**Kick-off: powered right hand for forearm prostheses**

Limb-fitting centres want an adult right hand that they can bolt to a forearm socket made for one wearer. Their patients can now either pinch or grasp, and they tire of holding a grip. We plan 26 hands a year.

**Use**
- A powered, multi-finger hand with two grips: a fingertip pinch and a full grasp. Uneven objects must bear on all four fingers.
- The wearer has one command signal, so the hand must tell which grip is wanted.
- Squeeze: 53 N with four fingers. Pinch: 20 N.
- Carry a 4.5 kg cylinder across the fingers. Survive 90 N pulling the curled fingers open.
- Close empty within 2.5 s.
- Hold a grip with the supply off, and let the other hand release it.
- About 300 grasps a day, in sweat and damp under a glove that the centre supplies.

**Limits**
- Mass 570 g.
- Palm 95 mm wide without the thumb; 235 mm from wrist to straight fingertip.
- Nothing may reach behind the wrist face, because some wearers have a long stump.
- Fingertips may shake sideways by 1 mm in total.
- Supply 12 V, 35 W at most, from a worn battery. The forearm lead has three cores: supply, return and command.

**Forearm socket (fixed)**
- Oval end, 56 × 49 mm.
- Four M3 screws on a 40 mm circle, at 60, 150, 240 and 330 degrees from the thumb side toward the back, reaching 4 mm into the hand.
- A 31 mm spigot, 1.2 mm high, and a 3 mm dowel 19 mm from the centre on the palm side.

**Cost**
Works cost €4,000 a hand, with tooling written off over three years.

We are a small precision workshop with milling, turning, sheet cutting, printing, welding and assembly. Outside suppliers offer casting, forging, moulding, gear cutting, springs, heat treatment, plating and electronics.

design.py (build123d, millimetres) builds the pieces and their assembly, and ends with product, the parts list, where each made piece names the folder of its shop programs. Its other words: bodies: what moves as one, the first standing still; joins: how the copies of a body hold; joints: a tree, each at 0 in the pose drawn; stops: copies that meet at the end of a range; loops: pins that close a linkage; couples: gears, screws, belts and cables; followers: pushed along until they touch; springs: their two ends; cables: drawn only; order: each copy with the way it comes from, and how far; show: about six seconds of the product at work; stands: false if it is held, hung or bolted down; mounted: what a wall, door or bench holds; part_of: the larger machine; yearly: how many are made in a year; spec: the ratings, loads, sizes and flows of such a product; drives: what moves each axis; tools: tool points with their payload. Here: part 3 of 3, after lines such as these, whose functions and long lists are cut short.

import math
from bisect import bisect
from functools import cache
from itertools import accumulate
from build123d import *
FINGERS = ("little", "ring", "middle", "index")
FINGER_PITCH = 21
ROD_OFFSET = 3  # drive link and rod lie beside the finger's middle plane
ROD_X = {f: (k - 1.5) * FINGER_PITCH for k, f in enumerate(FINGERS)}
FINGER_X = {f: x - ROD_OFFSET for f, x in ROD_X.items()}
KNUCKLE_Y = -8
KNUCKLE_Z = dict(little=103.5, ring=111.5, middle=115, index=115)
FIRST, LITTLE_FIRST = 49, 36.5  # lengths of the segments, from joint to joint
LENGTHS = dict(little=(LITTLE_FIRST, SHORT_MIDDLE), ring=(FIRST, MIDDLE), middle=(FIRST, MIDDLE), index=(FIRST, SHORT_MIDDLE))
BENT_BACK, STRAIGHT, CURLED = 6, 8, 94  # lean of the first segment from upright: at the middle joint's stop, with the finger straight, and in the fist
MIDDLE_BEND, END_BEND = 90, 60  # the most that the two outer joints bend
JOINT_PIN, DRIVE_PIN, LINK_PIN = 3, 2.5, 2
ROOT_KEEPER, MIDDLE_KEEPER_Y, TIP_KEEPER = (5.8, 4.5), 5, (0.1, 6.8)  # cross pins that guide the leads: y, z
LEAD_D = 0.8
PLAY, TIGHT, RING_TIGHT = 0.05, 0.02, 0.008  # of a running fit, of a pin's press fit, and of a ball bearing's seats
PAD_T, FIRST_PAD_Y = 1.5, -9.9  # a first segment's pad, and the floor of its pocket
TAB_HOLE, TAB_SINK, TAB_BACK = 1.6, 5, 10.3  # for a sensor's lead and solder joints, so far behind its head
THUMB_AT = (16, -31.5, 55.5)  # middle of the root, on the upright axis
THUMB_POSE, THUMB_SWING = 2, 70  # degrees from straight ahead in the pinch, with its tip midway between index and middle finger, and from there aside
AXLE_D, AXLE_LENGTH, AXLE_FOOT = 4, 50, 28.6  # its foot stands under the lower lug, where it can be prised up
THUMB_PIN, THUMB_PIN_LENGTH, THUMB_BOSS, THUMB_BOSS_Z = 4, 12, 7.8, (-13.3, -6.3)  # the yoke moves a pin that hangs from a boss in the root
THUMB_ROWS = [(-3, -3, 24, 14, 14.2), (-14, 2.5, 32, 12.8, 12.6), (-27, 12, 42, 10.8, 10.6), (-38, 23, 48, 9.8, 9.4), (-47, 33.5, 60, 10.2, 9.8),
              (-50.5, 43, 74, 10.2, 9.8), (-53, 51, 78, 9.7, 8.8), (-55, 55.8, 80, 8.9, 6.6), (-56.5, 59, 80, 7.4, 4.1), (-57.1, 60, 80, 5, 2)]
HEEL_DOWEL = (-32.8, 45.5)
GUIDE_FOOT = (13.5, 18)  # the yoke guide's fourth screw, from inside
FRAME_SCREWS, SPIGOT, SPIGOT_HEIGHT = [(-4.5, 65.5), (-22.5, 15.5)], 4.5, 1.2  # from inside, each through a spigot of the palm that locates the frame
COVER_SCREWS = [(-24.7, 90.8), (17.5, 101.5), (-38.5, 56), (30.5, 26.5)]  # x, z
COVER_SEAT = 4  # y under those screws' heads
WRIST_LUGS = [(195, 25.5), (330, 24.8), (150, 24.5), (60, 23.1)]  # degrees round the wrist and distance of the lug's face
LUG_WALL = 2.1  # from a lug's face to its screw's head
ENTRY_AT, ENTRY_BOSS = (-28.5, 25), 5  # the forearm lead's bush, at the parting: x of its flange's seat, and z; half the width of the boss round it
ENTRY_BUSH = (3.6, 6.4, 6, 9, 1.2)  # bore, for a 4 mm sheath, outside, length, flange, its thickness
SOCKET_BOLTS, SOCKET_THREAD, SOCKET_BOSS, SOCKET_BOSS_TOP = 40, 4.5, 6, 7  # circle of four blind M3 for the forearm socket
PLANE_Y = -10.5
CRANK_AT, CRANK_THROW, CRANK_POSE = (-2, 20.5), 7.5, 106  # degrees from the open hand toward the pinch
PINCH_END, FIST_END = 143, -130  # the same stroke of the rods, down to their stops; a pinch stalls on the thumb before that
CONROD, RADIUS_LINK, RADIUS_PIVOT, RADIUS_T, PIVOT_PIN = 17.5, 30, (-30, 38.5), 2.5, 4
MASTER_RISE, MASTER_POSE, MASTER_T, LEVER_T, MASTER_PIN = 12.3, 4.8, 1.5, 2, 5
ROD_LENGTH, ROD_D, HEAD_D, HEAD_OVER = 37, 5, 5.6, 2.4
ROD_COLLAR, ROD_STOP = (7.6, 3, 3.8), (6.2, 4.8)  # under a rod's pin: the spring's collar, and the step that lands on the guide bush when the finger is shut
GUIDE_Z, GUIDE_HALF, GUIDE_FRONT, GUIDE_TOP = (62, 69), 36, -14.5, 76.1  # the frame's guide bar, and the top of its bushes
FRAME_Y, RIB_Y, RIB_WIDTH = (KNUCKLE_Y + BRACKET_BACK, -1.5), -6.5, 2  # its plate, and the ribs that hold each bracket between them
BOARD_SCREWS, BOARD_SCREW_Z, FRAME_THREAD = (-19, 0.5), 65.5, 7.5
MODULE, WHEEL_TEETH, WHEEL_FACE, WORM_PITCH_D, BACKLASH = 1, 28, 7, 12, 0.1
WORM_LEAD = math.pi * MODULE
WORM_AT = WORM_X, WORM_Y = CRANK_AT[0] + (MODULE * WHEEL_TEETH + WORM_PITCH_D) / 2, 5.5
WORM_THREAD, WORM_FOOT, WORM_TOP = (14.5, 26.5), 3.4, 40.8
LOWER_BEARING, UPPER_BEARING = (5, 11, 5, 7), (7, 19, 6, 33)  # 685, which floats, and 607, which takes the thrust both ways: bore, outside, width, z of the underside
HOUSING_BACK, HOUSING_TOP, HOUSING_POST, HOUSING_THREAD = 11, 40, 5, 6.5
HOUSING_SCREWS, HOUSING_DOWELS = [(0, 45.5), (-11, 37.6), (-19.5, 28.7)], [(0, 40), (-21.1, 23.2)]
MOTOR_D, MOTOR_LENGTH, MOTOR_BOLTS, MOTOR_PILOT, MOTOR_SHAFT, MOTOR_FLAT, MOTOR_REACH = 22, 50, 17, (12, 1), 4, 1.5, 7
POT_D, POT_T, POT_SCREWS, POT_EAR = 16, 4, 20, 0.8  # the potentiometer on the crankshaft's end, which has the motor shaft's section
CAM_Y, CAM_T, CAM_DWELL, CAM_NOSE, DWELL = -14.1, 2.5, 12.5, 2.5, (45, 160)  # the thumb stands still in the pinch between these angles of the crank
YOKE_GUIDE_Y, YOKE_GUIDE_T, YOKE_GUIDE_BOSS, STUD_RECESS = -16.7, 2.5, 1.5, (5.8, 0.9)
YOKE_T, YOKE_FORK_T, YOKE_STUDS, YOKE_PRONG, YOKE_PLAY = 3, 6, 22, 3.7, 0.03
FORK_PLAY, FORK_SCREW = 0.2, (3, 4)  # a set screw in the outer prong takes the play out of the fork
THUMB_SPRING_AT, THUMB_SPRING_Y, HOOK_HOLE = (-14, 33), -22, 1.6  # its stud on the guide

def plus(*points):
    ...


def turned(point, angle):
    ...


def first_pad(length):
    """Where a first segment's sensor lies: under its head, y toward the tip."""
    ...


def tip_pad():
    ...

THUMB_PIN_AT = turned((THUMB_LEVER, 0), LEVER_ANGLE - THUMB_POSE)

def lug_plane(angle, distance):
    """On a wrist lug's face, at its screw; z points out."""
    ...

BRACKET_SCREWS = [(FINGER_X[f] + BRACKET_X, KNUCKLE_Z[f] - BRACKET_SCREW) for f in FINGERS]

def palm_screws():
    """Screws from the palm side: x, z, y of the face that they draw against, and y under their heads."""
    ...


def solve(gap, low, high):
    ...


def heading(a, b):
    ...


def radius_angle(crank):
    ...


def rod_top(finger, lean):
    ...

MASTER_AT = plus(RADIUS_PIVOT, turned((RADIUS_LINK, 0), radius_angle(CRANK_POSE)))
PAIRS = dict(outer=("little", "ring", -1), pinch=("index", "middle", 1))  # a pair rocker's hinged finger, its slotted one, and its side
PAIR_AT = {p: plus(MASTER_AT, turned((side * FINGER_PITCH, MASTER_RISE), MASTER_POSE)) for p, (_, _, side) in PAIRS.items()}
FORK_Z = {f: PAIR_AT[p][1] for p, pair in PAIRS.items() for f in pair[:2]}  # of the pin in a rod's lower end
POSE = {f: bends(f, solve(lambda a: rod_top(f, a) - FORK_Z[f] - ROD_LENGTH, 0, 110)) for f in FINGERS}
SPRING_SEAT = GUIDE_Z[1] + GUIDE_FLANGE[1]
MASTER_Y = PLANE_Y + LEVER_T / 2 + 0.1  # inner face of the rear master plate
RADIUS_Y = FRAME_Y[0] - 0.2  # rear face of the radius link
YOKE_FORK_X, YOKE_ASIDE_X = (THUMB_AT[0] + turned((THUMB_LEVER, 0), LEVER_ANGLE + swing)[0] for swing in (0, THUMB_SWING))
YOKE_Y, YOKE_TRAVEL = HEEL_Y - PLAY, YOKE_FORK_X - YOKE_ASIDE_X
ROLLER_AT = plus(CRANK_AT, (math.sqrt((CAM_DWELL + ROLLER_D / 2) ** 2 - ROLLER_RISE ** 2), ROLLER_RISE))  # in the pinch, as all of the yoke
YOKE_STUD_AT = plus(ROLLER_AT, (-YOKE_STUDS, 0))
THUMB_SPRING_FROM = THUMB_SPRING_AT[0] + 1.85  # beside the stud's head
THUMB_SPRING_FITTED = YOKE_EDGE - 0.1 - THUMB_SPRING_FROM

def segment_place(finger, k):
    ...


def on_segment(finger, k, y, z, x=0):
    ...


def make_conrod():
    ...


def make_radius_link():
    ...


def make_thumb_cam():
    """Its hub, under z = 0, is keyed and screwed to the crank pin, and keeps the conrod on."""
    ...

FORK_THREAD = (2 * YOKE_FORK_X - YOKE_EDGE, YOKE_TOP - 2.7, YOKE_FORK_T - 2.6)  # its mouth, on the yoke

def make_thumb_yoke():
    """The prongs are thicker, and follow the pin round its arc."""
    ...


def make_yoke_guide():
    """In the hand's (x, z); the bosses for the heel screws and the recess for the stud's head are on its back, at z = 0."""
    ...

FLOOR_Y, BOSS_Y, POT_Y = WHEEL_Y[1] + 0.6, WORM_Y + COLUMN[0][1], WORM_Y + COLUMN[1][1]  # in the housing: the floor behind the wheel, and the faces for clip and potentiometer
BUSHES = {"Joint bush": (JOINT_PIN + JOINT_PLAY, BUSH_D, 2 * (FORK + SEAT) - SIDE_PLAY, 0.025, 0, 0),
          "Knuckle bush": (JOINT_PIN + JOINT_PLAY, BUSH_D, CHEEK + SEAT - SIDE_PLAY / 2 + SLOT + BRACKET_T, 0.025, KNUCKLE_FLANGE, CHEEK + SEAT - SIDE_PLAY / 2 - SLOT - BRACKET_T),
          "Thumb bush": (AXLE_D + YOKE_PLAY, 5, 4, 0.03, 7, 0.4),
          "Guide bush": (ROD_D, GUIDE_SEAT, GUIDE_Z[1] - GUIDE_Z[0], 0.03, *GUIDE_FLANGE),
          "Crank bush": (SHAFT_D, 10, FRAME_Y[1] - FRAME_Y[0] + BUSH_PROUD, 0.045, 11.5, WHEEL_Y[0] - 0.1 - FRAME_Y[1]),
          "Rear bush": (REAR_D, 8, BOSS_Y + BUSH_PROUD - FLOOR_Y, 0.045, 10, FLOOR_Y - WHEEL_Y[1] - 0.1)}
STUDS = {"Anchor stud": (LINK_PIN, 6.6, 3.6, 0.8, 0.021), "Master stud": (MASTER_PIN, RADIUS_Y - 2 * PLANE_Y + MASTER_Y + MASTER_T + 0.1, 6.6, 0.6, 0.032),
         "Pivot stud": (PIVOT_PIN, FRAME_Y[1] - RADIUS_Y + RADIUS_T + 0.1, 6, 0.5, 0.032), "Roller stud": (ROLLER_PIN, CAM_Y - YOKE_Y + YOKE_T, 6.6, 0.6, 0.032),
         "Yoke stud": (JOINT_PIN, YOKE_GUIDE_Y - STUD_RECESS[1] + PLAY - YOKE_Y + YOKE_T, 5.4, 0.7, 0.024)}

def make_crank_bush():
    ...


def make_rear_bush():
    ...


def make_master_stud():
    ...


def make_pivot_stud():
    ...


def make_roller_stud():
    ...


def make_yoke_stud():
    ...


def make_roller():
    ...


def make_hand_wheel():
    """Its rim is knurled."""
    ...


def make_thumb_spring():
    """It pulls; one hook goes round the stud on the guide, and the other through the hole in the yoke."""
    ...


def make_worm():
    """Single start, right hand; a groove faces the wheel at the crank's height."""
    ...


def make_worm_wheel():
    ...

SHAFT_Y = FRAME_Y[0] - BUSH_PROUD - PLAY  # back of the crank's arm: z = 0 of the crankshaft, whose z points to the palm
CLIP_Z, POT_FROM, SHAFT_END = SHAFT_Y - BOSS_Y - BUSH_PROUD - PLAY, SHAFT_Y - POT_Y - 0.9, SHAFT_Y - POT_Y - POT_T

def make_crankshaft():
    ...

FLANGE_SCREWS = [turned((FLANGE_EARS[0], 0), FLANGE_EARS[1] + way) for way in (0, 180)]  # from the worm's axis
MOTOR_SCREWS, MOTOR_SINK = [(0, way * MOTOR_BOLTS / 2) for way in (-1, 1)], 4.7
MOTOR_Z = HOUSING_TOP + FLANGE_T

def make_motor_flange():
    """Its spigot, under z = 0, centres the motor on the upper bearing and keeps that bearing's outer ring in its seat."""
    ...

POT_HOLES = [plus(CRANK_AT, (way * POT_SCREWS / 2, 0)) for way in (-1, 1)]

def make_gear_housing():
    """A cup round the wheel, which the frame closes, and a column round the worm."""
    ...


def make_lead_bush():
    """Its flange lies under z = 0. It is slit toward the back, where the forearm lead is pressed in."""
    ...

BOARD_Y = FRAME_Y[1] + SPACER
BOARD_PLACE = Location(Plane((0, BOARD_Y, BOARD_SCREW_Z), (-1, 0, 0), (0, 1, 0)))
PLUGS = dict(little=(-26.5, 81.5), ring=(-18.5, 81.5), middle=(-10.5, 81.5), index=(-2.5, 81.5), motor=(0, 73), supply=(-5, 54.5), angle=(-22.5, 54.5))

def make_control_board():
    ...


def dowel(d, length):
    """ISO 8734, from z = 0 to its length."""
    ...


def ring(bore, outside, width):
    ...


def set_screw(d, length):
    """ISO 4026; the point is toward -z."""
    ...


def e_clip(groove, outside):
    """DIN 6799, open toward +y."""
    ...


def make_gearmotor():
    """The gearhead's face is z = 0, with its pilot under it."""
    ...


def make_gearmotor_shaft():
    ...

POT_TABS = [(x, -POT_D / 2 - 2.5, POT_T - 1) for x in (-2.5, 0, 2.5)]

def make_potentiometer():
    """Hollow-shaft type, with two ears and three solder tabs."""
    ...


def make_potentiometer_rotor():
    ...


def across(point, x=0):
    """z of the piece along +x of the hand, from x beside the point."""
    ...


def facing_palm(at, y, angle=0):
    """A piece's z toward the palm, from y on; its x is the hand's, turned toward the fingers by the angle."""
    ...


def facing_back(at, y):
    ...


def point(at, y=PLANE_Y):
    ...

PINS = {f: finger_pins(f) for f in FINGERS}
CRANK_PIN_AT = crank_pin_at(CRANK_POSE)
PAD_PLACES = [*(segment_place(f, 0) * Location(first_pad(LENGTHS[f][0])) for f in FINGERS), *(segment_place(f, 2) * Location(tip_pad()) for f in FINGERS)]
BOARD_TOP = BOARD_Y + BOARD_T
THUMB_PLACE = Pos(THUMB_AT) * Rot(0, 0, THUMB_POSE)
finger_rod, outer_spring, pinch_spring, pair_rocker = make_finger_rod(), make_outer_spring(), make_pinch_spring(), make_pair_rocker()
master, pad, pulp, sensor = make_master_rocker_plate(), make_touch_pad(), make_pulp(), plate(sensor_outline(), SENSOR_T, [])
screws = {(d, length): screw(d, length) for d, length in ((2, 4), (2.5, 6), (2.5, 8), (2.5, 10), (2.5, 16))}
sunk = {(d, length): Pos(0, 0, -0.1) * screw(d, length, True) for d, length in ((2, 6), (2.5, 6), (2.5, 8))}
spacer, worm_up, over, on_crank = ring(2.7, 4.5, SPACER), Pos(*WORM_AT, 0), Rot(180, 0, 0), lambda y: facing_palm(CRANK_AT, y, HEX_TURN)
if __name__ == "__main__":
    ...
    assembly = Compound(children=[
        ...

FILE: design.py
        THUMB_PLACE * Pos(*THUMB_PIN_AT, THUMB_BOSS_Z[1] - THUMB_PIN_LENGTH) * dowel(THUMB_PIN, THUMB_PIN_LENGTH),  # Thumb pin-1
        facing_palm(HEEL_DOWEL, YOKE_GUIDE_Y) * dowel(JOINT_PIN, 5),  # Lever pin
        *[facing_back(PAIR_AT[p], PLANE_Y - 2.5) * dowel(JOINT_PIN, 5) for p in PAIRS],  # Lever pin
        facing_palm((ROD_X["little"], FORK_Z["little"]), PLANE_Y + LEVER_T / 2) * pair_rocker,  # Pair rocker-1
        facing_palm((ROD_X["index"], FORK_Z["index"]), PLANE_Y - LEVER_T / 2) * Rot(0, 180, 0) * pair_rocker,  # Pair rocker-2
        *[facing_palm(MASTER_AT, y, MASTER_POSE) * master for y in (MASTER_Y + MASTER_T, 2 * PLANE_Y - MASTER_Y)],  # Master rocker plate
        facing_back(MASTER_AT, RADIUS_Y - STUDS["Master stud"][1]) * make_master_stud(),  # Master stud-1
        facing_palm(RADIUS_PIVOT, RADIUS_Y, radius_angle(CRANK_POSE)) * make_radius_link(),  # Radius link-1
        facing_back(RADIUS_PIVOT, FRAME_Y[1] - STUDS["Pivot stud"][1]) * make_pivot_stud(),  # Pivot stud-1
        facing_palm(CRANK_PIN_AT, PLANE_Y + LEVER_T / 2, heading(CRANK_PIN_AT, MASTER_AT)) * make_conrod(),  # Conrod-1
        on_crank(CAM_Y) * make_thumb_cam(),  # Thumb cam-1
        facing_palm(ROLLER_AT, CAM_Y - PLAY) * make_roller(),  # Roller-1
        facing_palm(ROLLER_AT, CAM_Y) * make_roller_stud(),  # Roller stud-1
        facing_palm((0, 0), YOKE_Y) * make_thumb_yoke(),  # Thumb yoke-1
        across(Vector(YOKE_FORK_X + (THUMB_PIN + YOKE_PLAY) / 2, YOKE_Y - FORK_THREAD[2], FORK_THREAD[1]), FORK_SCREW[1]) * set_screw(*FORK_SCREW),  # Fork screw-1
        facing_palm((0, 0), YOKE_GUIDE_Y) * make_yoke_guide(),  # Yoke guide-1
        facing_palm(YOKE_STUD_AT, YOKE_Y - YOKE_T + STUDS["Yoke stud"][1]) * make_yoke_stud(),  # Yoke stud-1
        across(Vector(THUMB_SPRING_FROM, THUMB_SPRING_Y, THUMB_SPRING_AT[1])) * make_thumb_spring(),  # Thumb spring-1
        Pos() * make_gear_housing(),  # Gear housing-1
        *[facing_back(at, FRAME_Y[0] + 0.5) * dowel(DRIVE_PIN, 8) for at in HOUSING_DOWELS],  # Housing pin
        facing_palm(CRANK_AT, FRAME_Y[1]) * make_crank_bush(),  # Crank bush-1
        facing_back(CRANK_AT, FLOOR_Y) * make_rear_bush(),  # Rear bush-1
        on_crank(SHAFT_Y) * make_crankshaft(),  # Crankshaft-1
        facing_back(CRANK_AT, SHAFT_Y - CLIP_Z + 0.02) * e_clip(5, 11),  # Clip-1
        facing_palm(CRANK_AT, WORM_Y) * make_worm_wheel(),  # Worm wheel-1
        worm_up * make_worm(),  # Worm-1
        worm_up * Pos(0, 0, WORM_FOOT) * make_hand_wheel(),  # Hand wheel-1
        worm_up * Pos(0, 0, LOWER_BEARING[3]) * ring(5, 6.9, 5),  # Lower inner ring-1
        worm_up * Pos(0, 0, LOWER_BEARING[3]) * ring(7.3, 11, 5),  # Lower outer ring-1
        worm_up * Pos(0, 0, UPPER_BEARING[3]) * ring(7, 10.8, 6),  # Upper inner ring-1
        worm_up * Pos(0, 0, UPPER_BEARING[3]) * ring(11.4, 19, 6),  # Upper outer ring-1
        worm_up * Pos(0, 0, UPPER_BEARING[3] + UPPER_BEARING[2] + 0.02) * e_clip(6, 12),  # Worm clip-1
        worm_up * Pos(0, 0, HOUSING_TOP) * make_motor_flange(),  # Motor flange-1
        worm_up * Pos(0, 0, MOTOR_Z) * make_gearmotor(),  # Gearmotor-1
        worm_up * Pos(0, 0, MOTOR_Z - 1) * make_gearmotor_shaft(),  # Gearmotor shaft-1
        facing_back(CRANK_AT, POT_Y) * make_potentiometer(),  # Potentiometer-1
        on_crank(POT_Y + POT_T) * make_potentiometer_rotor(),  # Potentiometer rotor-1
        Pos(ENTRY_AT[0], 0, ENTRY_AT[1]) * Rot(0, -90, 0) * make_lead_bush(),  # Lead bush-1
        BOARD_PLACE * make_control_board(),  # Control board-1
        *[facing_palm((x, BOARD_SCREW_Z), BOARD_Y) * spacer for x in BOARD_SCREWS],  # Spacer
        *[facing_palm((x, z), seat) * screws[2.5, 6] for x, z, _, seat in palm_screws()[:3]],  # Heel screw
        facing_back(GUIDE_FOOT, YOKE_GUIDE_Y) * screws[2.5, 6],  # Heel screw
        *[facing_palm((x, z), seat) * screws[2.5, 6] for x, z, _, seat in palm_screws()[4:]],  # Bracket screw
        *[facing_back(at, FRAME_Y[1]) * sunk[2.5, 6] for at in BRACKET_SCREWS],  # Seat screw
        *[facing_palm((x, z), seat) * screws[2.5, 8] for x, z, _, seat in palm_screws()[3:4]],  # Shell screw
        *[facing_back(at, COVER_SEAT) * screws[2.5, 8] for at in COVER_SCREWS],  # Shell screw
        facing_back(FRAME_SCREWS[1], FRAME_Y[1]) * screws[2.5, 8],  # Shell screw
        facing_back(FRAME_SCREWS[0], FRAME_Y[1]) * screws[2.5, 16],  # Frame screw-1
        *[facing_back((x, BOARD_SCREW_Z), BOARD_TOP) * screws[2.5, 10] for x in BOARD_SCREWS],  # Board screw
        *[facing_back(at, POT_Y + POT_EAR) * screws[2, 4] for at in POT_HOLES],  # Potentiometer screw
        *[worm_up * Pos(*at, HOUSING_TOP) * over * sunk[2, 6] for at in MOTOR_SCREWS],  # Motor screw
        *[worm_up * Pos(*at, MOTOR_Z) * screws[2.5, 6] for at in FLANGE_SCREWS],  # Flange screw
        *[facing_palm(at, FRAME_Y[0]) * sunk[2.5, 8] for at in HOUSING_SCREWS],  # Housing screw
        facing_palm(CRANK_PIN_AT, CAM_Y - CAM_T) * sunk[2.5, 8],  # Cam screw-1
        *[Location(lug_plane(*lug)) * Pos(0, 0, LUG_WALL + 0.14) * sunk[2, 6] for lug in WRIST_LUGS],  # Wrist screw
    ])


# ---------------------------------------------------------------- The product
FLESH, CASTING, HARD_STRIP, BRONZE, ALLOY = "#e6ab7c paint", "aluminium A356", "stainless spring steel 301", "phosphor bronze", "aluminium 7075-T6"
X, Y, Z = [1, 0, 0], [0, 1, 0], [0, 0, 1]
LEFT, FRONT, DOWN = [-1, 0, 0], [0, -1, 0], [0, 0, -1]


def made(material, finish, *names):
    return {name: {"folder": name.lower().replace(" ", "_"), "material": material, "finish": finish} for name in names}


def thread(d, pitch, start, way, length, male=False):
    return {"male": male, "d": d, "pitch": pitch, "from": list(start), "to": list(Vector(start) + Vector(way) * length)}


GEARMOTOR = "DC motor 12 V, 35 W at stall, with planetary gearhead 24:1, 22 x 50"
POTENTIOMETER = "hollow-shaft potentiometer 10 k, 340 degrees, 16 x 4, for a 4 mm shaft with a flat"
pieces = {
    **made(CASTING, FLESH, "Palm", "Back cover", "Thumb", "First segment", "Little first segment", "Middle segment", "Short middle segment", "Tip segment"),
    **made(ALLOY, FLESH, "Wrist plate"),
    **made(ALLOY, "aluminium", "Frame", "Gear housing", "Motor flange", "Knuckle bracket", "Hand wheel"),
    **made(ALLOY, "dark grey anodised aluminium", "Finger rod", "Thumb yoke", "Yoke guide"),
    **made(HARD_STRIP, "stainless steel", "Long link", "Little long link", "Tip link", "Short tip link", "Drive link", "Ring drive link", "Little drive link",
           "Radius link", "Master rocker plate", "Pair rocker"),
    **made("stainless steel 304", "stainless steel", "Outer spring", "Pinch spring", "Thumb spring"),
    **made("stainless steel 420", "stainless steel", "Thumb cam", "Roller"),
    **made("alloy steel 42CrMo4", "steel", "Worm"),
    **made("alloy steel 42CrMo4", "nickel", "Crankshaft", *STUDS),
    **made(BRONZE, "bronze", "Worm wheel", "Conrod", *BUSHES),
    **made("rubber NBR", "#e6ab7c rubber", "Touch pad", "Pulp", "Lead bush"),
    **made("FR4", "green", "Control board"),
    **{name: {"bought": f"ISO 8734 hardened stainless dowel pin {d} m6 x {length}, C1", "finish": "stainless steel", "material": "stainless steel 420", "grams": round(0.006 * d * d * length, 2)}
       for name, (d, length) in {
           "Knuckle pin": (3, 18), "Middle pin": (3, 14), "End pin": (3, 12), "Drive pin": (2.5, 14), "Link pin": (2, 10), "Tongue pin": (2, 6), "Keeper pin": (2, 14),
           "Middle keeper pin": (2, 12), "Rod pin": (2.5, 5), "Thumb axle": (AXLE_D, AXLE_LENGTH), "Thumb pin": (THUMB_PIN, THUMB_PIN_LENGTH),
           "Lever pin": (3, 5), "Housing pin": (2.5, 8)}.items()},

    # Every screw is stainless A2 and goes in with medium thread locker; pins, bushes, cam and gears are greased.
    **{name: {"bought": size, "finish": "stainless steel"} for name, size in {
        "Heel screw": "ISO4762 M2.5x6", "Bracket screw": "ISO4762 M2.5x6", "Flange screw": "ISO4762 M2.5x6", "Shell screw": "ISO4762 M2.5x8", "Board screw": "ISO4762 M2.5x10",
        "Frame screw": "ISO4762 M2.5x16", "Potentiometer screw": "ISO4762 M2x4", "Seat screw": "ISO10642 M2.5x6", "Housing screw": "ISO10642 M2.5x8", "Cam screw": "ISO10642 M2.5x8",
        "Motor screw": "ISO10642 M2x6", "Wrist screw": "ISO10642 M2x6", "Fork screw": "ISO4026 M3x4"}.items()},
    **{name: {"bought": size} for name, size in {
        "Clip": "DIN6799 5", "Worm clip": "DIN6799 6",
        "Lower inner ring": "BEARING 685", "Lower outer ring": "BEARING 685", "Upper inner ring": "BEARING 607", "Upper outer ring": "BEARING 607"}.items()},
    "Gearmotor": {"bought": GEARMOTOR, "finish": "steel", "grams": 78, "threads": [thread(2, 0.4, (*at, 0), Z, 4.5) for at in MOTOR_SCREWS]},
    "Gearmotor shaft": {"bought": GEARMOTOR, "finish": "steel", "grams": 1.1},
    "Potentiometer": {"bought": POTENTIOMETER, "finish": "black plastic", "material": "PBT-GF30", "grams": 1.2},
    "Potentiometer rotor": {"bought": POTENTIOMETER, "finish": "white plastic", "material": "acetal (POM)", "grams": 0.15},
    "Pad sensor": {"bought": "force-sensing resistor, type 400 Short, 7.6 x 15.8 x 0.3, 0.2 to 20 N", "finish": "black plastic", "material": "PET", "grams": 0.05},
    "Spacer": {"bought": "spacer 2.7 x 4.5 x 3", "finish": "aluminium", "material": "aluminium 6061-T6", "grams": 0.1},
}

bodies = {"palm": ["Palm-1"]}
joints, loops, joins, springs, finger_steps = [], [], [], [], {}


def hinge(name, on, moves, at, axis, **more):
    joints.append({"name": name, "type": "hinge", "on": on, "moves": moves, "at": list(at), "axis": axis, **more})


def loop(a, b, at, axis, along=None):
    loops.append({"between": [a, b], "at": list(at), "axis": axis, **({"type": "slot", "along": list(along)} if along else {})})


def press(hub, *shafts):
    joins.extend([shaft, hub, "press"] for shaft in shafts)


def put(copies, way, travel):
    return {"put": [copies] if isinstance(copies, str) else list(copies), "from": list(way), "travel": travel}


def guide(copies, *path):
    return {"put": [copies] if isinstance(copies, str) else list(copies), "path": [list(move) for move in path]}


def group(name, base, *steps):
    return {"group": name, "steps": [{"put": [base]}, *steps]}


def numbered(name, *numbers):
    return [f"{name}-{n}" for n in numbers]


def master_level(crank):
    """The master rocker's joint, when it lies level."""
    return MASTER_POSE + radius_angle(crank) - radius_angle(CRANK_POSE)


def master_height(crank):
    return RADIUS_PIVOT[1] + turned((RADIUS_LINK, 0), radius_angle(crank))[1]


# ---- Drive. The rockers float: what the fingers meet tilts them, until a rod lands on its guide bush or a finger is straight.
HALF_SHUT = -67  # the crank, with the thumb aside
ROD_DOWN = GUIDE_TOP + ROD_STOP[1] - ROD_LENGTH  # z of a rod's lower pin when the rod has landed
MASTER_TILT = solve(lambda a: master_height(HALF_SHUT) + turned((-FINGER_PITCH, MASTER_RISE), a)[1] - ROD_DOWN, 0, 30)
PAIR_DROP, MASTER_X = master_height(HALF_SHUT) + MASTER_RISE - ROD_DOWN, RADIUS_PIVOT[0] + turned((RADIUS_LINK, 0), radius_angle(HALF_SHUT))[0]
MASTER_RANGE = [master_level(HALF_SHUT) + way * MASTER_TILT for way in (-1, 1)]
stops = [{"joint": "master rocker", "at": at, "between": [f"Finger rod-{n}", f"Guide bush-{n}"]} for at, n in zip(MASTER_RANGE, (1, 4))]
bodies.update({
    "crank": ["Crankshaft-1", "Worm wheel-1", "Clip-1", "Thumb cam-1", "Cam screw-1", "Potentiometer rotor-1"],
    "worm": ["Worm-1", "Gearmotor shaft-1", "Lower inner ring-1", "Upper inner ring-1", "Worm clip-1", "Hand wheel-1"],
    "conrod": ["Conrod-1"], "radius link": ["Radius link-1", "Master stud-1"], "master rocker": [*numbered("Master rocker plate", 1, 2), *numbered("Lever pin", 2, 3)],
    "outer rocker": ["Pair rocker-1"], "pinch rocker": ["Pair rocker-2"], "yoke": ["Thumb yoke-1", "Yoke stud-1", "Roller stud-1", "Fork screw-1"], "roller": ["Roller-1"],
    "thumb": ["Thumb-1", "Thumb pin-1", *numbered("Thumb bush", 1, 2)]})
hinge("crank", "palm", "crank", point(CRANK_AT, WORM_Y), Y, range=[FIST_END - CRANK_POSE, PINCH_END - CRANK_POSE])
hinge("worm", "palm", "worm", (*WORM_AT, CRANK_AT[1]), Z)
hinge("big end", "crank", "conrod", point(CRANK_PIN_AT), Y)
hinge("radius link", "palm", "radius link", point(RADIUS_PIVOT, RADIUS_Y - RADIUS_T / 2), Y)
hinge("master rocker", "radius link", "master rocker", point(MASTER_AT), Y, range=MASTER_RANGE, after={"crank": HALF_SHUT - CRANK_POSE, "outer rocker": 0, "pinch rocker": 0}, holds_by="load")
loop("conrod", "radius link", point(MASTER_AT), Y)
joints.append({"name": "yoke", "type": "slide", "on": "palm", "moves": "yoke", "at": point(ROLLER_AT, YOKE_GUIDE_Y), "axis": X, "range": [-YOKE_TRAVEL, 0]})
hinge("roller", "yoke", "roller", point(ROLLER_AT, CAM_Y - CAM_T / 2), Y)
hinge("thumb", "palm", "thumb", THUMB_AT, Z, range=[0, THUMB_SWING])
springs.append({"copy": "Thumb spring-1", "from": ["palm", [THUMB_SPRING_FROM, THUMB_SPRING_Y, THUMB_SPRING_AT[1]]],
                "to": ["yoke", [THUMB_SPRING_FROM + THUMB_SPRING_FITTED, THUMB_SPRING_Y, THUMB_SPRING_AT[1]]]})

# ---- Fingers
SEGMENTS = dict(little=("Little first segment-1", "Short middle segment-1", "Tip segment-1"), ring=("First segment-1", "Middle segment-1", "Tip segment-2"),
                middle=("First segment-2", "Middle segment-2", "Tip segment-3"), index=("First segment-3", "Short middle segment-2", "Tip segment-4"))
LINKS = dict(little=("Little long link-1", "Short tip link-1", "Little drive link-1"), ring=("Long link-1", "Tip link-1", "Ring drive link-1"),
             middle=("Long link-2", "Tip link-2", "Drive link-1"), index=("Long link-3", "Short tip link-2", "Drive link-2"))
for n, f in enumerate(FINGERS, 1):
    (one, two, three), (long, short, drive), pin = SEGMENTS[f], LINKS[f], PINS[f]
    bushes, (middle_pin, end_pin), (long_pin, tip_pin) = numbered("Joint bush", 2 * n - 1, 2 * n), (f"Middle pin-{n}", f"End pin-{n}"), numbered("Link pin", 2 * n - 1, 2 * n)
    own = {name: f"{name}-{n}" for name in ("Knuckle bracket", "Knuckle bush", "Knuckle pin", "Anchor stud", "Drive pin", "Tongue pin", "Finger rod", "Rod pin")}
    (root_keeper, tip_keeper), (middle_keeper, tie), fork_pin = numbered("Keeper pin", 2 * n - 1, 2 * n), numbered("Middle keeper pin", n, n + 4), f"Rod pin-{n + 4}"
    pads = [(f"Pad sensor-{n}", f"Touch pad-{n}"), (f"Pad sensor-{n + 4}", f"Pulp-{n}")]
    bodies.update({f"{f} first": [one, own["Knuckle pin"], own["Drive pin"], own["Tongue pin"], root_keeper, tie, bushes[0], *pads[0]],
                   f"{f} middle": [two, middle_pin, long_pin, middle_keeper, bushes[1]],
                   f"{f} tip": [three, end_pin, tip_pin, tip_keeper, *pads[1]], f"{f} long link": [long], f"{f} short link": [short], f"{f} drive link": [drive],
                   f"{f} rod": [own["Finger rod"], own["Rod pin"], fork_pin]})
    press(one, own["Knuckle pin"], own["Drive pin"], own["Tongue pin"], root_keeper, tie, bushes[0])
    press(two, middle_pin, long_pin, middle_keeper, bushes[1])
    press(three, end_pin, tip_pin, tip_keeper)
    press(own["Knuckle bracket"], own["Knuckle bush"], own["Anchor stud"])
    press(own["Finger rod"], own["Rod pin"], fork_pin)
    joins += [[a, b, "glue"] for a, b in ((pads[0][0], one), pads[0][::-1], (pads[1][0], three), (pads[1][1], three))]
    ranges = [[end - posed for end in ends] for ends, posed in zip(((BENT_BACK, CURLED), (-2, MIDDLE_BEND), (-1, END_BEND)), POSE[f])]
    hinge(f"{f} knuckle", "palm", f"{f} first", pin["knuckle"], X, range=ranges[0])
    hinge(f"{f} middle joint", f"{f} first", f"{f} middle", pin["middle"], X, range=ranges[1])
    hinge(f"{f} end joint", f"{f} middle", f"{f} tip", pin["end"], X, range=ranges[2])
    hinge(f"{f} long link", "palm", f"{f} long link", pin["anchor"], X)
    hinge(f"{f} short link", f"{f} first", f"{f} short link", pin["short"], X)
    hinge(f"{f} drive link", f"{f} rod", f"{f} drive link", pin["rod"] + Vector(ROD_OFFSET, 0, 0), X)
    joints.append({"name": f"{f} rod", "type": "slide", "on": "palm", "moves": f"{f} rod", "at": [ROD_X[f], PLANE_Y, GUIDE_Z[1]], "axis": Z,
                   "range": [top - pin["rod"].Z for top in (ROD_DOWN + ROD_LENGTH, rod_top(f, BENT_BACK))]})
    loop(f"{f} long link", f"{f} middle", pin["long"], X)
    loop(f"{f} short link", f"{f} tip", pin["tip"], X)
    loop(f"{f} drive link", f"{f} first", pin["drive"] + Vector(ROD_OFFSET, 0, 0), X)
    springs.append({"copy": f"{'Outer' if n < 3 else 'Pinch'} spring-{(n - 1) % 2 + 1}", "from": ["palm", [ROD_X[f], PLANE_Y, SPRING_SEAT]],
                    "to": [f"{f} rod", [ROD_X[f], PLANE_Y, FORK_Z[f] + ROD_LENGTH - ROD_COLLAR[2]]]})
    along = [Plane(segment_place(f, k)).z_dir for k in range(3)]
    facing = [Plane(PAD_PLACES[k]).z_dir for k in (n - 1, n + 3)]
    finger_steps[f] = [
        group(f"{f} anchor", own["Knuckle bracket"], put(own["Knuckle bush"], LEFT, 14), put(long, X, 8), put(own["Anchor stud"], X, 9)),
        group(f"{f} middle segment", two, put(bushes[1], LEFT, 13), put(middle_keeper, X, 16)),
        group(f"{f} tip segment", three, *(put(copy, facing[1], 6) for copy in pads[1]), put(tip_keeper, X, 17)),
        group(f"{f} pull rod", own["Finger rod"], put(drive, Z, 8), put(own["Rod pin"], X, 8)),
        group(f"{f} finger", one, put(bushes[0], LEFT, 14), *(put(copy, facing[0], 6) for copy in pads[0]),
              put(f"@{f} anchor", -along[0], 60), put(own["Knuckle pin"], X, 20), put([root_keeper, tie], X, 18), put(short, along[0], 12), put(own["Tongue pin"], X, 14),
              put(f"@{f} middle segment", along[0], 40), put(middle_pin, X, 18), put(long_pin, X, 16),
              put(f"@{f} tip segment", Plane(PAD_PLACES[n + 3]).y_dir, 20), put(end_pin, X, 18), put(tip_pin, X, 16), put(f"@{f} pull rod", DOWN, 15), put(own["Drive pin"], X, 19))]
for pair, (hinged, slotted, side) in PAIRS.items():
    landing = sorted((math.degrees(math.atan(PAIR_DROP / (ROD_X[f] - MASTER_X - side * FINGER_PITCH))), FINGERS.index(f) + 1) for f in (hinged, slotted))
    hinge(f"{pair} rocker", f"{hinged} rod", f"{pair} rocker", (ROD_X[hinged], PLANE_Y, FORK_Z[hinged]), Y, range=[at for at, _ in landing], holds_by="load",
          after={"crank": HALF_SHUT - CRANK_POSE, "master rocker": master_level(HALF_SHUT)})
    stops += [{"joint": f"{pair} rocker", "at": at, "between": [f"Finger rod-{n}", f"Guide bush-{n}"]} for at, n in landing]
    loop(f"{pair} rocker", f"{slotted} rod", (ROD_X[slotted], PLANE_Y, FORK_Z[slotted]), Y, X)
    loop(f"{pair} rocker", "master rocker", point(PAIR_AT[pair]), Y, X)

press("Frame-1", *numbered("Guide bush", 1, 2, 3, 4), "Crank bush-1", "Pivot stud-1")
press("Thumb-1", "Thumb pin-1", *numbered("Thumb bush", 1, 2))
press("Palm-1", "Thumb axle-1")
joins.append(["Lead bush-1", "Palm-1", "glue"])
press("Gear housing-1", "Rear bush-1", *numbered("Housing pin", 1, 2))
for copy in ("Lower inner ring-1", "Upper inner ring-1", "Hand wheel-1"):
    press(copy, "Worm-1")
press("Radius link-1", "Master stud-1")
press("Yoke guide-1", "Lever pin-1", "Anchor stud-5")
press("Thumb yoke-1", "Yoke stud-1", "Roller stud-1")
for copy in numbered("Master rocker plate", 1, 2):
    press(copy, *numbered("Lever pin", 2, 3))


# ---- Electrics. Battery, main switch and command potentiometer are worn on the body and reach the hand by the forearm lead, through the bush in its side
#   12 V rail: battery, 3 A, through the forearm lead (red and black cores) to J1 and the 2 A fuse F1; the main switch cuts it, and the motor with it.
#   5 V rail: regulator U2 from the 12 V rail, 10 mA, for the controller U3, the pads and the crank's potentiometer.
#   Motor: bridge U1, by J2 and two 1.2 mm leads. The worm holds the grip, so there is no brake; the hand wheel lets go of it without power.
#     U1 chops at 1.5 A at most. While the hand closes, U3 lowers that limit with the crank's lever arm, to 450 N at the master rocker in the fist and 600 N in the pinch, and stops the motor once the crank stands.
#   Crank angle: the potentiometer on the crankshaft, by three leads to J7 and an analogue input of U3; it tells pinch from fist, and ends the travel both ways.
#   Command: the worn potentiometer's wiper, by the white core to J1 and an analogue input of U3.
#   Pads: two on each finger, each by two fine cores in a 0.8 mm PTFE sleeve to J3 to J6; the tips' call up the pinch and the first segments' the fist, on two analogue inputs.
#     The sleeve guards them where they pass through the segments, which have no room for grommets.
def cable(d, colour, *stops, ends=None):
    """Through (body, point) stops, running each way as its neighbours lie."""
    points = [Vector(at) for _, at in stops]
    ways = [sum(((b - a).normalized() for a, b in zip(near, near[1:])), Vector()).normalized() for near in (points[max(k - 1, 0):k + 2] for k in range(len(points)))]
    ways[0], ways[-1] = ends or (ways[0], ways[-1])
    return {"d": d, "finish": f"{colour} plastic", "through": [[body, list(at), list(way)] for (body, _), at, way in zip(stops, points, ways)]}


def fixed(*points):
    return [("palm", at) for at in points]


def pad_leads(f):
    """From the two pads, past each joint close to its pin, and down through the socket's floor. They slide freely; what the knuckle takes as it
    bends, the middle joint gives, and a bow in the first segment and a loop behind the frame hold the slack."""
    (first, middle), (plug_x, plug_z), x, z = LENGTHS[f], PLUGS[f], FINGER_X[f], KNUCKLE_Z[f]
    on = lambda k, *points: [(f"{f} {('first', 'middle', 'tip')[k]}", on_segment(f, k, b, c, a)) for a, b, c in points]
    tab, root = lambda depth: tuple(tip_pad().from_local_coords((0, 0.2 - TAB_BACK, -depth))), first_pad(first).origin.Z - TAB_BACK
    from_tip = [*on(2, tab(0), tab(7)),
                *on(1, (0, 2.9, middle - 3.5), (0, 3.2, middle / 2 + 3), (1.2, 2.2, middle / 2 - 1.5), (2, -1.2, 8.6), (0.6, -4.6, 5.6)),
                *on(0, (0, -4.4, first - 7), (0.6, -3.4, first - 11.5), (3.6, 1.5, first - 16.5), (3.8, 5.5, first - 22))]
    from_first = on(0, (0, FIRST_PAD_Y, root), (0.3, -7.5, root + 0.5), (2.2, -3, root + 2.5), (2.6, 2, root + 1))
    loop_y = 7.5 if f == "little" else 9.5
    down = {"little": [(x + 3, 0.5, z - 13), (x + 1, 4, z - 17), (x + 4.5, 6, z - 14.5)],
            "ring": [(x + 1, 0.5, z - 13), (x + 2, 5, z - 21), (x - 2, loop_y, z - 19), (plug_x, 7, z - 20)],
            "middle": [(x + 1, 0.5, z - 13), (x - 3, 4, z - 21), (x - 9, loop_y, z - 20), (plug_x + 1, 7, z - 22)],
            "index": [(x + 1, 0.5, z - 13), (x - 4, 2, z - 19), (13, 0.5, z - 19), (2, 3, z - 20)]}[f]
    return [cable(LEAD_D, colour, *start, *on(0, (2.2 + side, 6.4, 11), (1.2 + side, 7.35, ROOT_KEEPER[1])),
                  *fixed((x + 2 + side, KNUCKLE_Y + 6, z - 0.5), *(plus(at, (side, 0, 0)) for at in down), (plug_x + side, BOARD_TOP + 1.5, plug_z + 2.5)))
            for start, side, colour in ((from_tip, 0.45, "yellow"), (from_first, -0.45, "green"))]


cables = [lead for f in FINGERS for lead in pad_leads(f)]
PLUG_TOP, MOTOR_TOP = BOARD_TOP + 6, MOTOR_Z + MOTOR_LENGTH + 2
for side, colour in ((-1, "red"), (1, "black")):
    (x, z), y = plus(PLUGS["motor"], (side, 0)), WORM_Y + 2.5 * side
    cables.append(cable(1.2, colour, *fixed((WORM_X - 6, y, MOTOR_TOP), (WORM_X - 10, y + 3, MOTOR_TOP + 3.5), (x + 1, 12.5, MOTOR_TOP - 3), (x, 13.5, z + 4.5), (x, PLUG_TOP, z)), ends=(Z, FRONT)))
for side, colour in ((-1, "red"), (0, "black"), (1, "white")):
    (x, z), (cx, cz) = plus(PLUGS["supply"], (2 * side, 0)), ENTRY_AT
    cables.append(cable(1.2, colour, *fixed((cx + ENTRY_BUSH[4] + 0.1, 1.15 * side, cz - 0.7 * side), (cx + 3.7 + 1.2 * side, 5 + 0.6 * side, cz + 8 - 1.2 * side),
                                            (x - 9 - 0.7 * side, 11, z - 11 - 1.3 * side), (x, 13.5, z - 4), (x, PLUG_TOP, z)), ends=(X, FRONT)))
for side, (tab, colour) in enumerate(zip(POT_TABS, ("red", "blue", "black")), -1):
    tab, (x, z) = (facing_back(CRANK_AT, POT_Y) * Pos(tab)).position, plus(PLUGS["angle"], (side, 0))
    cables.append(cable(LEAD_D, colour, *fixed(tab, tab + Vector(-3, -0.5, 7), (x + 3, 13, z - 7), (x, BOARD_TOP + 4.3, z)), ends=(Z, FRONT)))

LUG_WAYS = [lug_plane(*lug).z_dir for lug in WRIST_LUGS]
# The works are built on the frame, in the open, where every pin can be seen and pressed, and are run there before they go into the palm.
# The thumb is held in the pinch meanwhile, so that the roller stands clear of the cam.
order = [
    {"put": ["Palm-1"]},
    group("thumb", "Thumb-1", put("Thumb bush-1", DOWN, 6), put("Thumb bush-2", Z, 6), put("Thumb pin-1", DOWN, 14)), put("@thumb", FRONT, 45), put("Thumb axle-1", Z, 100),
    group("yoke", "Yoke guide-1", put(["Lever pin-1", "Anchor stud-5"], FRONT, 8), put("Thumb yoke-1", FRONT, 6), put("Roller-1", Y, 6), put(["Roller stud-1", "Yoke stud-1"], Y, 10),
          put("Fork screw-1", X, 6), put("Thumb spring-1", FRONT, 8)),
    put("@yoke", Y, 30), put(numbered("Heel screw", 1, 2, 3), FRONT, 14), put("Heel screw-4", Y, 25),
    group("worm shaft", "Worm-1", put(["Upper inner ring-1", "Upper outer ring-1"], Z, 9), put("Worm clip-1", FRONT, 10)),
    group("motor", "Motor flange-1", put(["Gearmotor-1", "Gearmotor shaft-1"], Z, 10), put(numbered("Motor screw", 1, 2), DOWN, 8)),
    group("drive", "Gear housing-1", put(["Rear bush-1", *numbered("Housing pin", 1, 2)], FRONT, 20), put("Worm wheel-1", FRONT, 16),
          {**put("@worm shaft", Z, 46), "lead": WORM_LEAD, "at": [*WORM_AT, CRANK_AT[1]]}, put(["Lower inner ring-1", "Lower outer ring-1"], DOWN, 10), put("Hand wheel-1", DOWN, 5),
          put("@motor", Z, 15), put(numbered("Flange screw", 1, 2), Z, 60)),
    group("rockers", "Master rocker plate-2", put(numbered("Lever pin", 2, 3), Y, 7), put([*numbered("Pair rocker", 1, 2), "Conrod-1"], Y, 7), put("Master rocker plate-1", Y, 7),
          put("Master stud-1", FRONT, 11), put("Radius link-1", Y, 7)),
    *(step for f in FINGERS for step in finger_steps[f]),
    group("works", "Frame-1", put("Crank bush-1", Y, 6), put(numbered("Guide bush", 1, 2, 3, 4), Z, 40), put("@drive", Y, 12), put(numbered("Housing screw", 1, 2, 3), FRONT, 10),
          put("Crankshaft-1", FRONT, 26), guide("Clip-1", (0, 0, 7), (0, 8, 0)), put(["Potentiometer-1", "Potentiometer rotor-1"], Y, 6), put(numbered("Potentiometer screw", 1, 2), Y, 6),
          put("@rockers", FRONT, 12), put("Pivot stud-1", FRONT, 10), put("Thumb cam-1", FRONT, 5), put("Cam screw-1", FRONT, 10),
          put([*numbered("Outer spring", 1, 2), *numbered("Pinch spring", 1, 2)], Z, 35), *(put(f"@{f} finger", Z, 100) for f in FINGERS),
          put(numbered("Seat screw", 1, 2, 3, 4), Y, 8), put(numbered("Rod pin", 5, 6, 7, 8), FRONT, 8)),
    guide("@works", (0, 14.5, 0), (0, 0, 45), (0, 90, 0)), put(["Frame screw-1", "Shell screw-6"], Y, 20), put("Shell screw-1", FRONT, 16),
    guide("Bracket screw-1", (0, -15, 0), (-20, 0, 0)), guide("Bracket screw-2", (0, -20, 0), (-45, 0, 0)), guide(numbered("Bracket screw", 3, 4), (0, -22, 0), (45, 0, 0)),
    put("Wrist plate-1", DOWN, 14), *(put(f"Wrist screw-{n}", LUG_WAYS[n - 1], 9) for n in (1, 2)),
    put(numbered("Spacer", 1, 2), Y, 12), put("Control board-1", Y, 16), put(numbered("Board screw", 1, 2), Y, 16),
    put("Lead bush-1", Y, 12), put("Back cover-1", Y, 30), put(numbered("Shell screw", 2, 3, 4, 5), Y, 18), *(put(f"Wrist screw-{n}", LUG_WAYS[n - 1], 9) for n in (3, 4)),
]


def moved(crank, seconds, master=0, outer=0, pinch=0):
    return {"move": {"crank": crank - CRANK_POSE, "master rocker": master_level(crank) - master, "outer rocker": outer, "pinch rocker": pinch}, "seconds": seconds, "steady": True}


def pinched(crank):
    """The master rocker's tilt while the thumb holds index and middle finger where they are."""
    return solve(lambda a: master_height(crank) + turned((FINGER_PITCH, MASTER_RISE), a)[1] - FORK_Z["index"], 0, 20)


show = [moved(110, 0.4, pinched(110)), moved(CRANK_POSE, 0.3, MASTER_POSE), moved(80, 0.4, 2), moved(50, 0.5), moved(25, 0.4), moved(0, 0.4), moved(-25, 0.4),
        moved(-50, 0.4, 0, -6, 6), moved(-75, 0.5, 0, -20, 20), moved(-105, 0.6, 0, -6, 6), moved(FIST_END, 0.5), moved(-105, 0.5), moved(-75, 0.6),
        moved(-50, 0.5), moved(-25, 0.4), moved(0, 0.4), moved(25, 0.4), moved(50, 0.4), moved(80, 0.5, 2), moved(CRANK_POSE, 0.4, MASTER_POSE)]

# The hand squeezes with 53 N, all four fingers on the work; that takes 400 N at the master rocker on their middle segments, and the controller allows 450.
# In the pinch it allows 600, which gives about 25 N before friction.
SQUEEZE, PULL, PINCH_WAY, THUMB_TIP = 53, 450, -Plane(PAD_PLACES[6]).z_dir, (THUMB_PLACE * Pos(0, *THUMB_ROWS[-1][:2])).position

product = {
    "name": "Belgrade prosthetic hand",
    "yearly": 26,
    "pieces": pieces,
    "bodies": bodies,
    "joins": joins,
    "joints": joints,
    "stops": stops,
    "loops": loops,
    "couples": [{"follows": "worm", "drive": "crank", "ratio": WHEEL_TEETH, "between": ["Worm-1", "Worm wheel-1"]}],
    # The thumb's spring draws the yoke against the cam, and the fork's screw against the thumb's pin.
    "followers": [{"joint": "yoke", "between": ["Roller-1", "Thumb cam-1"], "toward": -1}, {"joint": "thumb", "between": ["Thumb pin-1", "Fork screw-1"], "toward": -1}],
    "springs": springs,
    "cables": cables,
    # 10 mN m rated and 24 mN m at the board's 1.5 A limit, through 24:1 at 80% and 28:1 at 40%; 7,100 rpm idle.
    "drives": [{"joint": "crank", "by": ["Gearmotor-1", "Gearmotor shaft-1"], "rated": 2.15, "peak": 5.2, "speed": 63}],
    # The heaviest cylinder held, which lies across all four fingers
    "tools": [{"on": "First segment-2", "at": list(on_segment("middle", 0, FIRST_PAD_Y, FIRST - 5)), "payload_kg": 4.5}],
    "order": order,
    "show": show,
    "stands": False,
    "mounted": ["Wrist plate-1"],
    "part_of": "forearm prosthesis",
    "spec": {"grams": 570, "volts": 12, "watts": 35, "size": [85, None, 150], "mates": [["Wrist plate-1", f"PCD {SOCKET_BOLTS}"]],
             # The pull at the master rocker as a moment on the radius link, against the crank's torque at the current limit, both in N mm
             "work": [{"drive": "crank", "by": "motor", "out": "radius link", "travel": 26, "newtons": PULL * RADIUS_LINK, "rated": 5200}],
             "loads": [{"on": "Thumb-1", "newtons": SQUEEZE, "way": list(-PINCH_WAY), "at": list(THUMB_TIP)},
                       *({"on": f"Tip segment-{n}", "newtons": SQUEEZE / 2, "way": list(PINCH_WAY), "at": list(PAD_PLACES[n + 3].position)} for n in (3, 4)),
                       *({"on": SEGMENTS[f][1], "newtons": 90 / 4, "way": list(Plane(segment_place(f, 1)).y_dir), "at": list(on_segment(f, 1, -8, 13))} for f in FINGERS)]},  # a 9.2 kg block
}
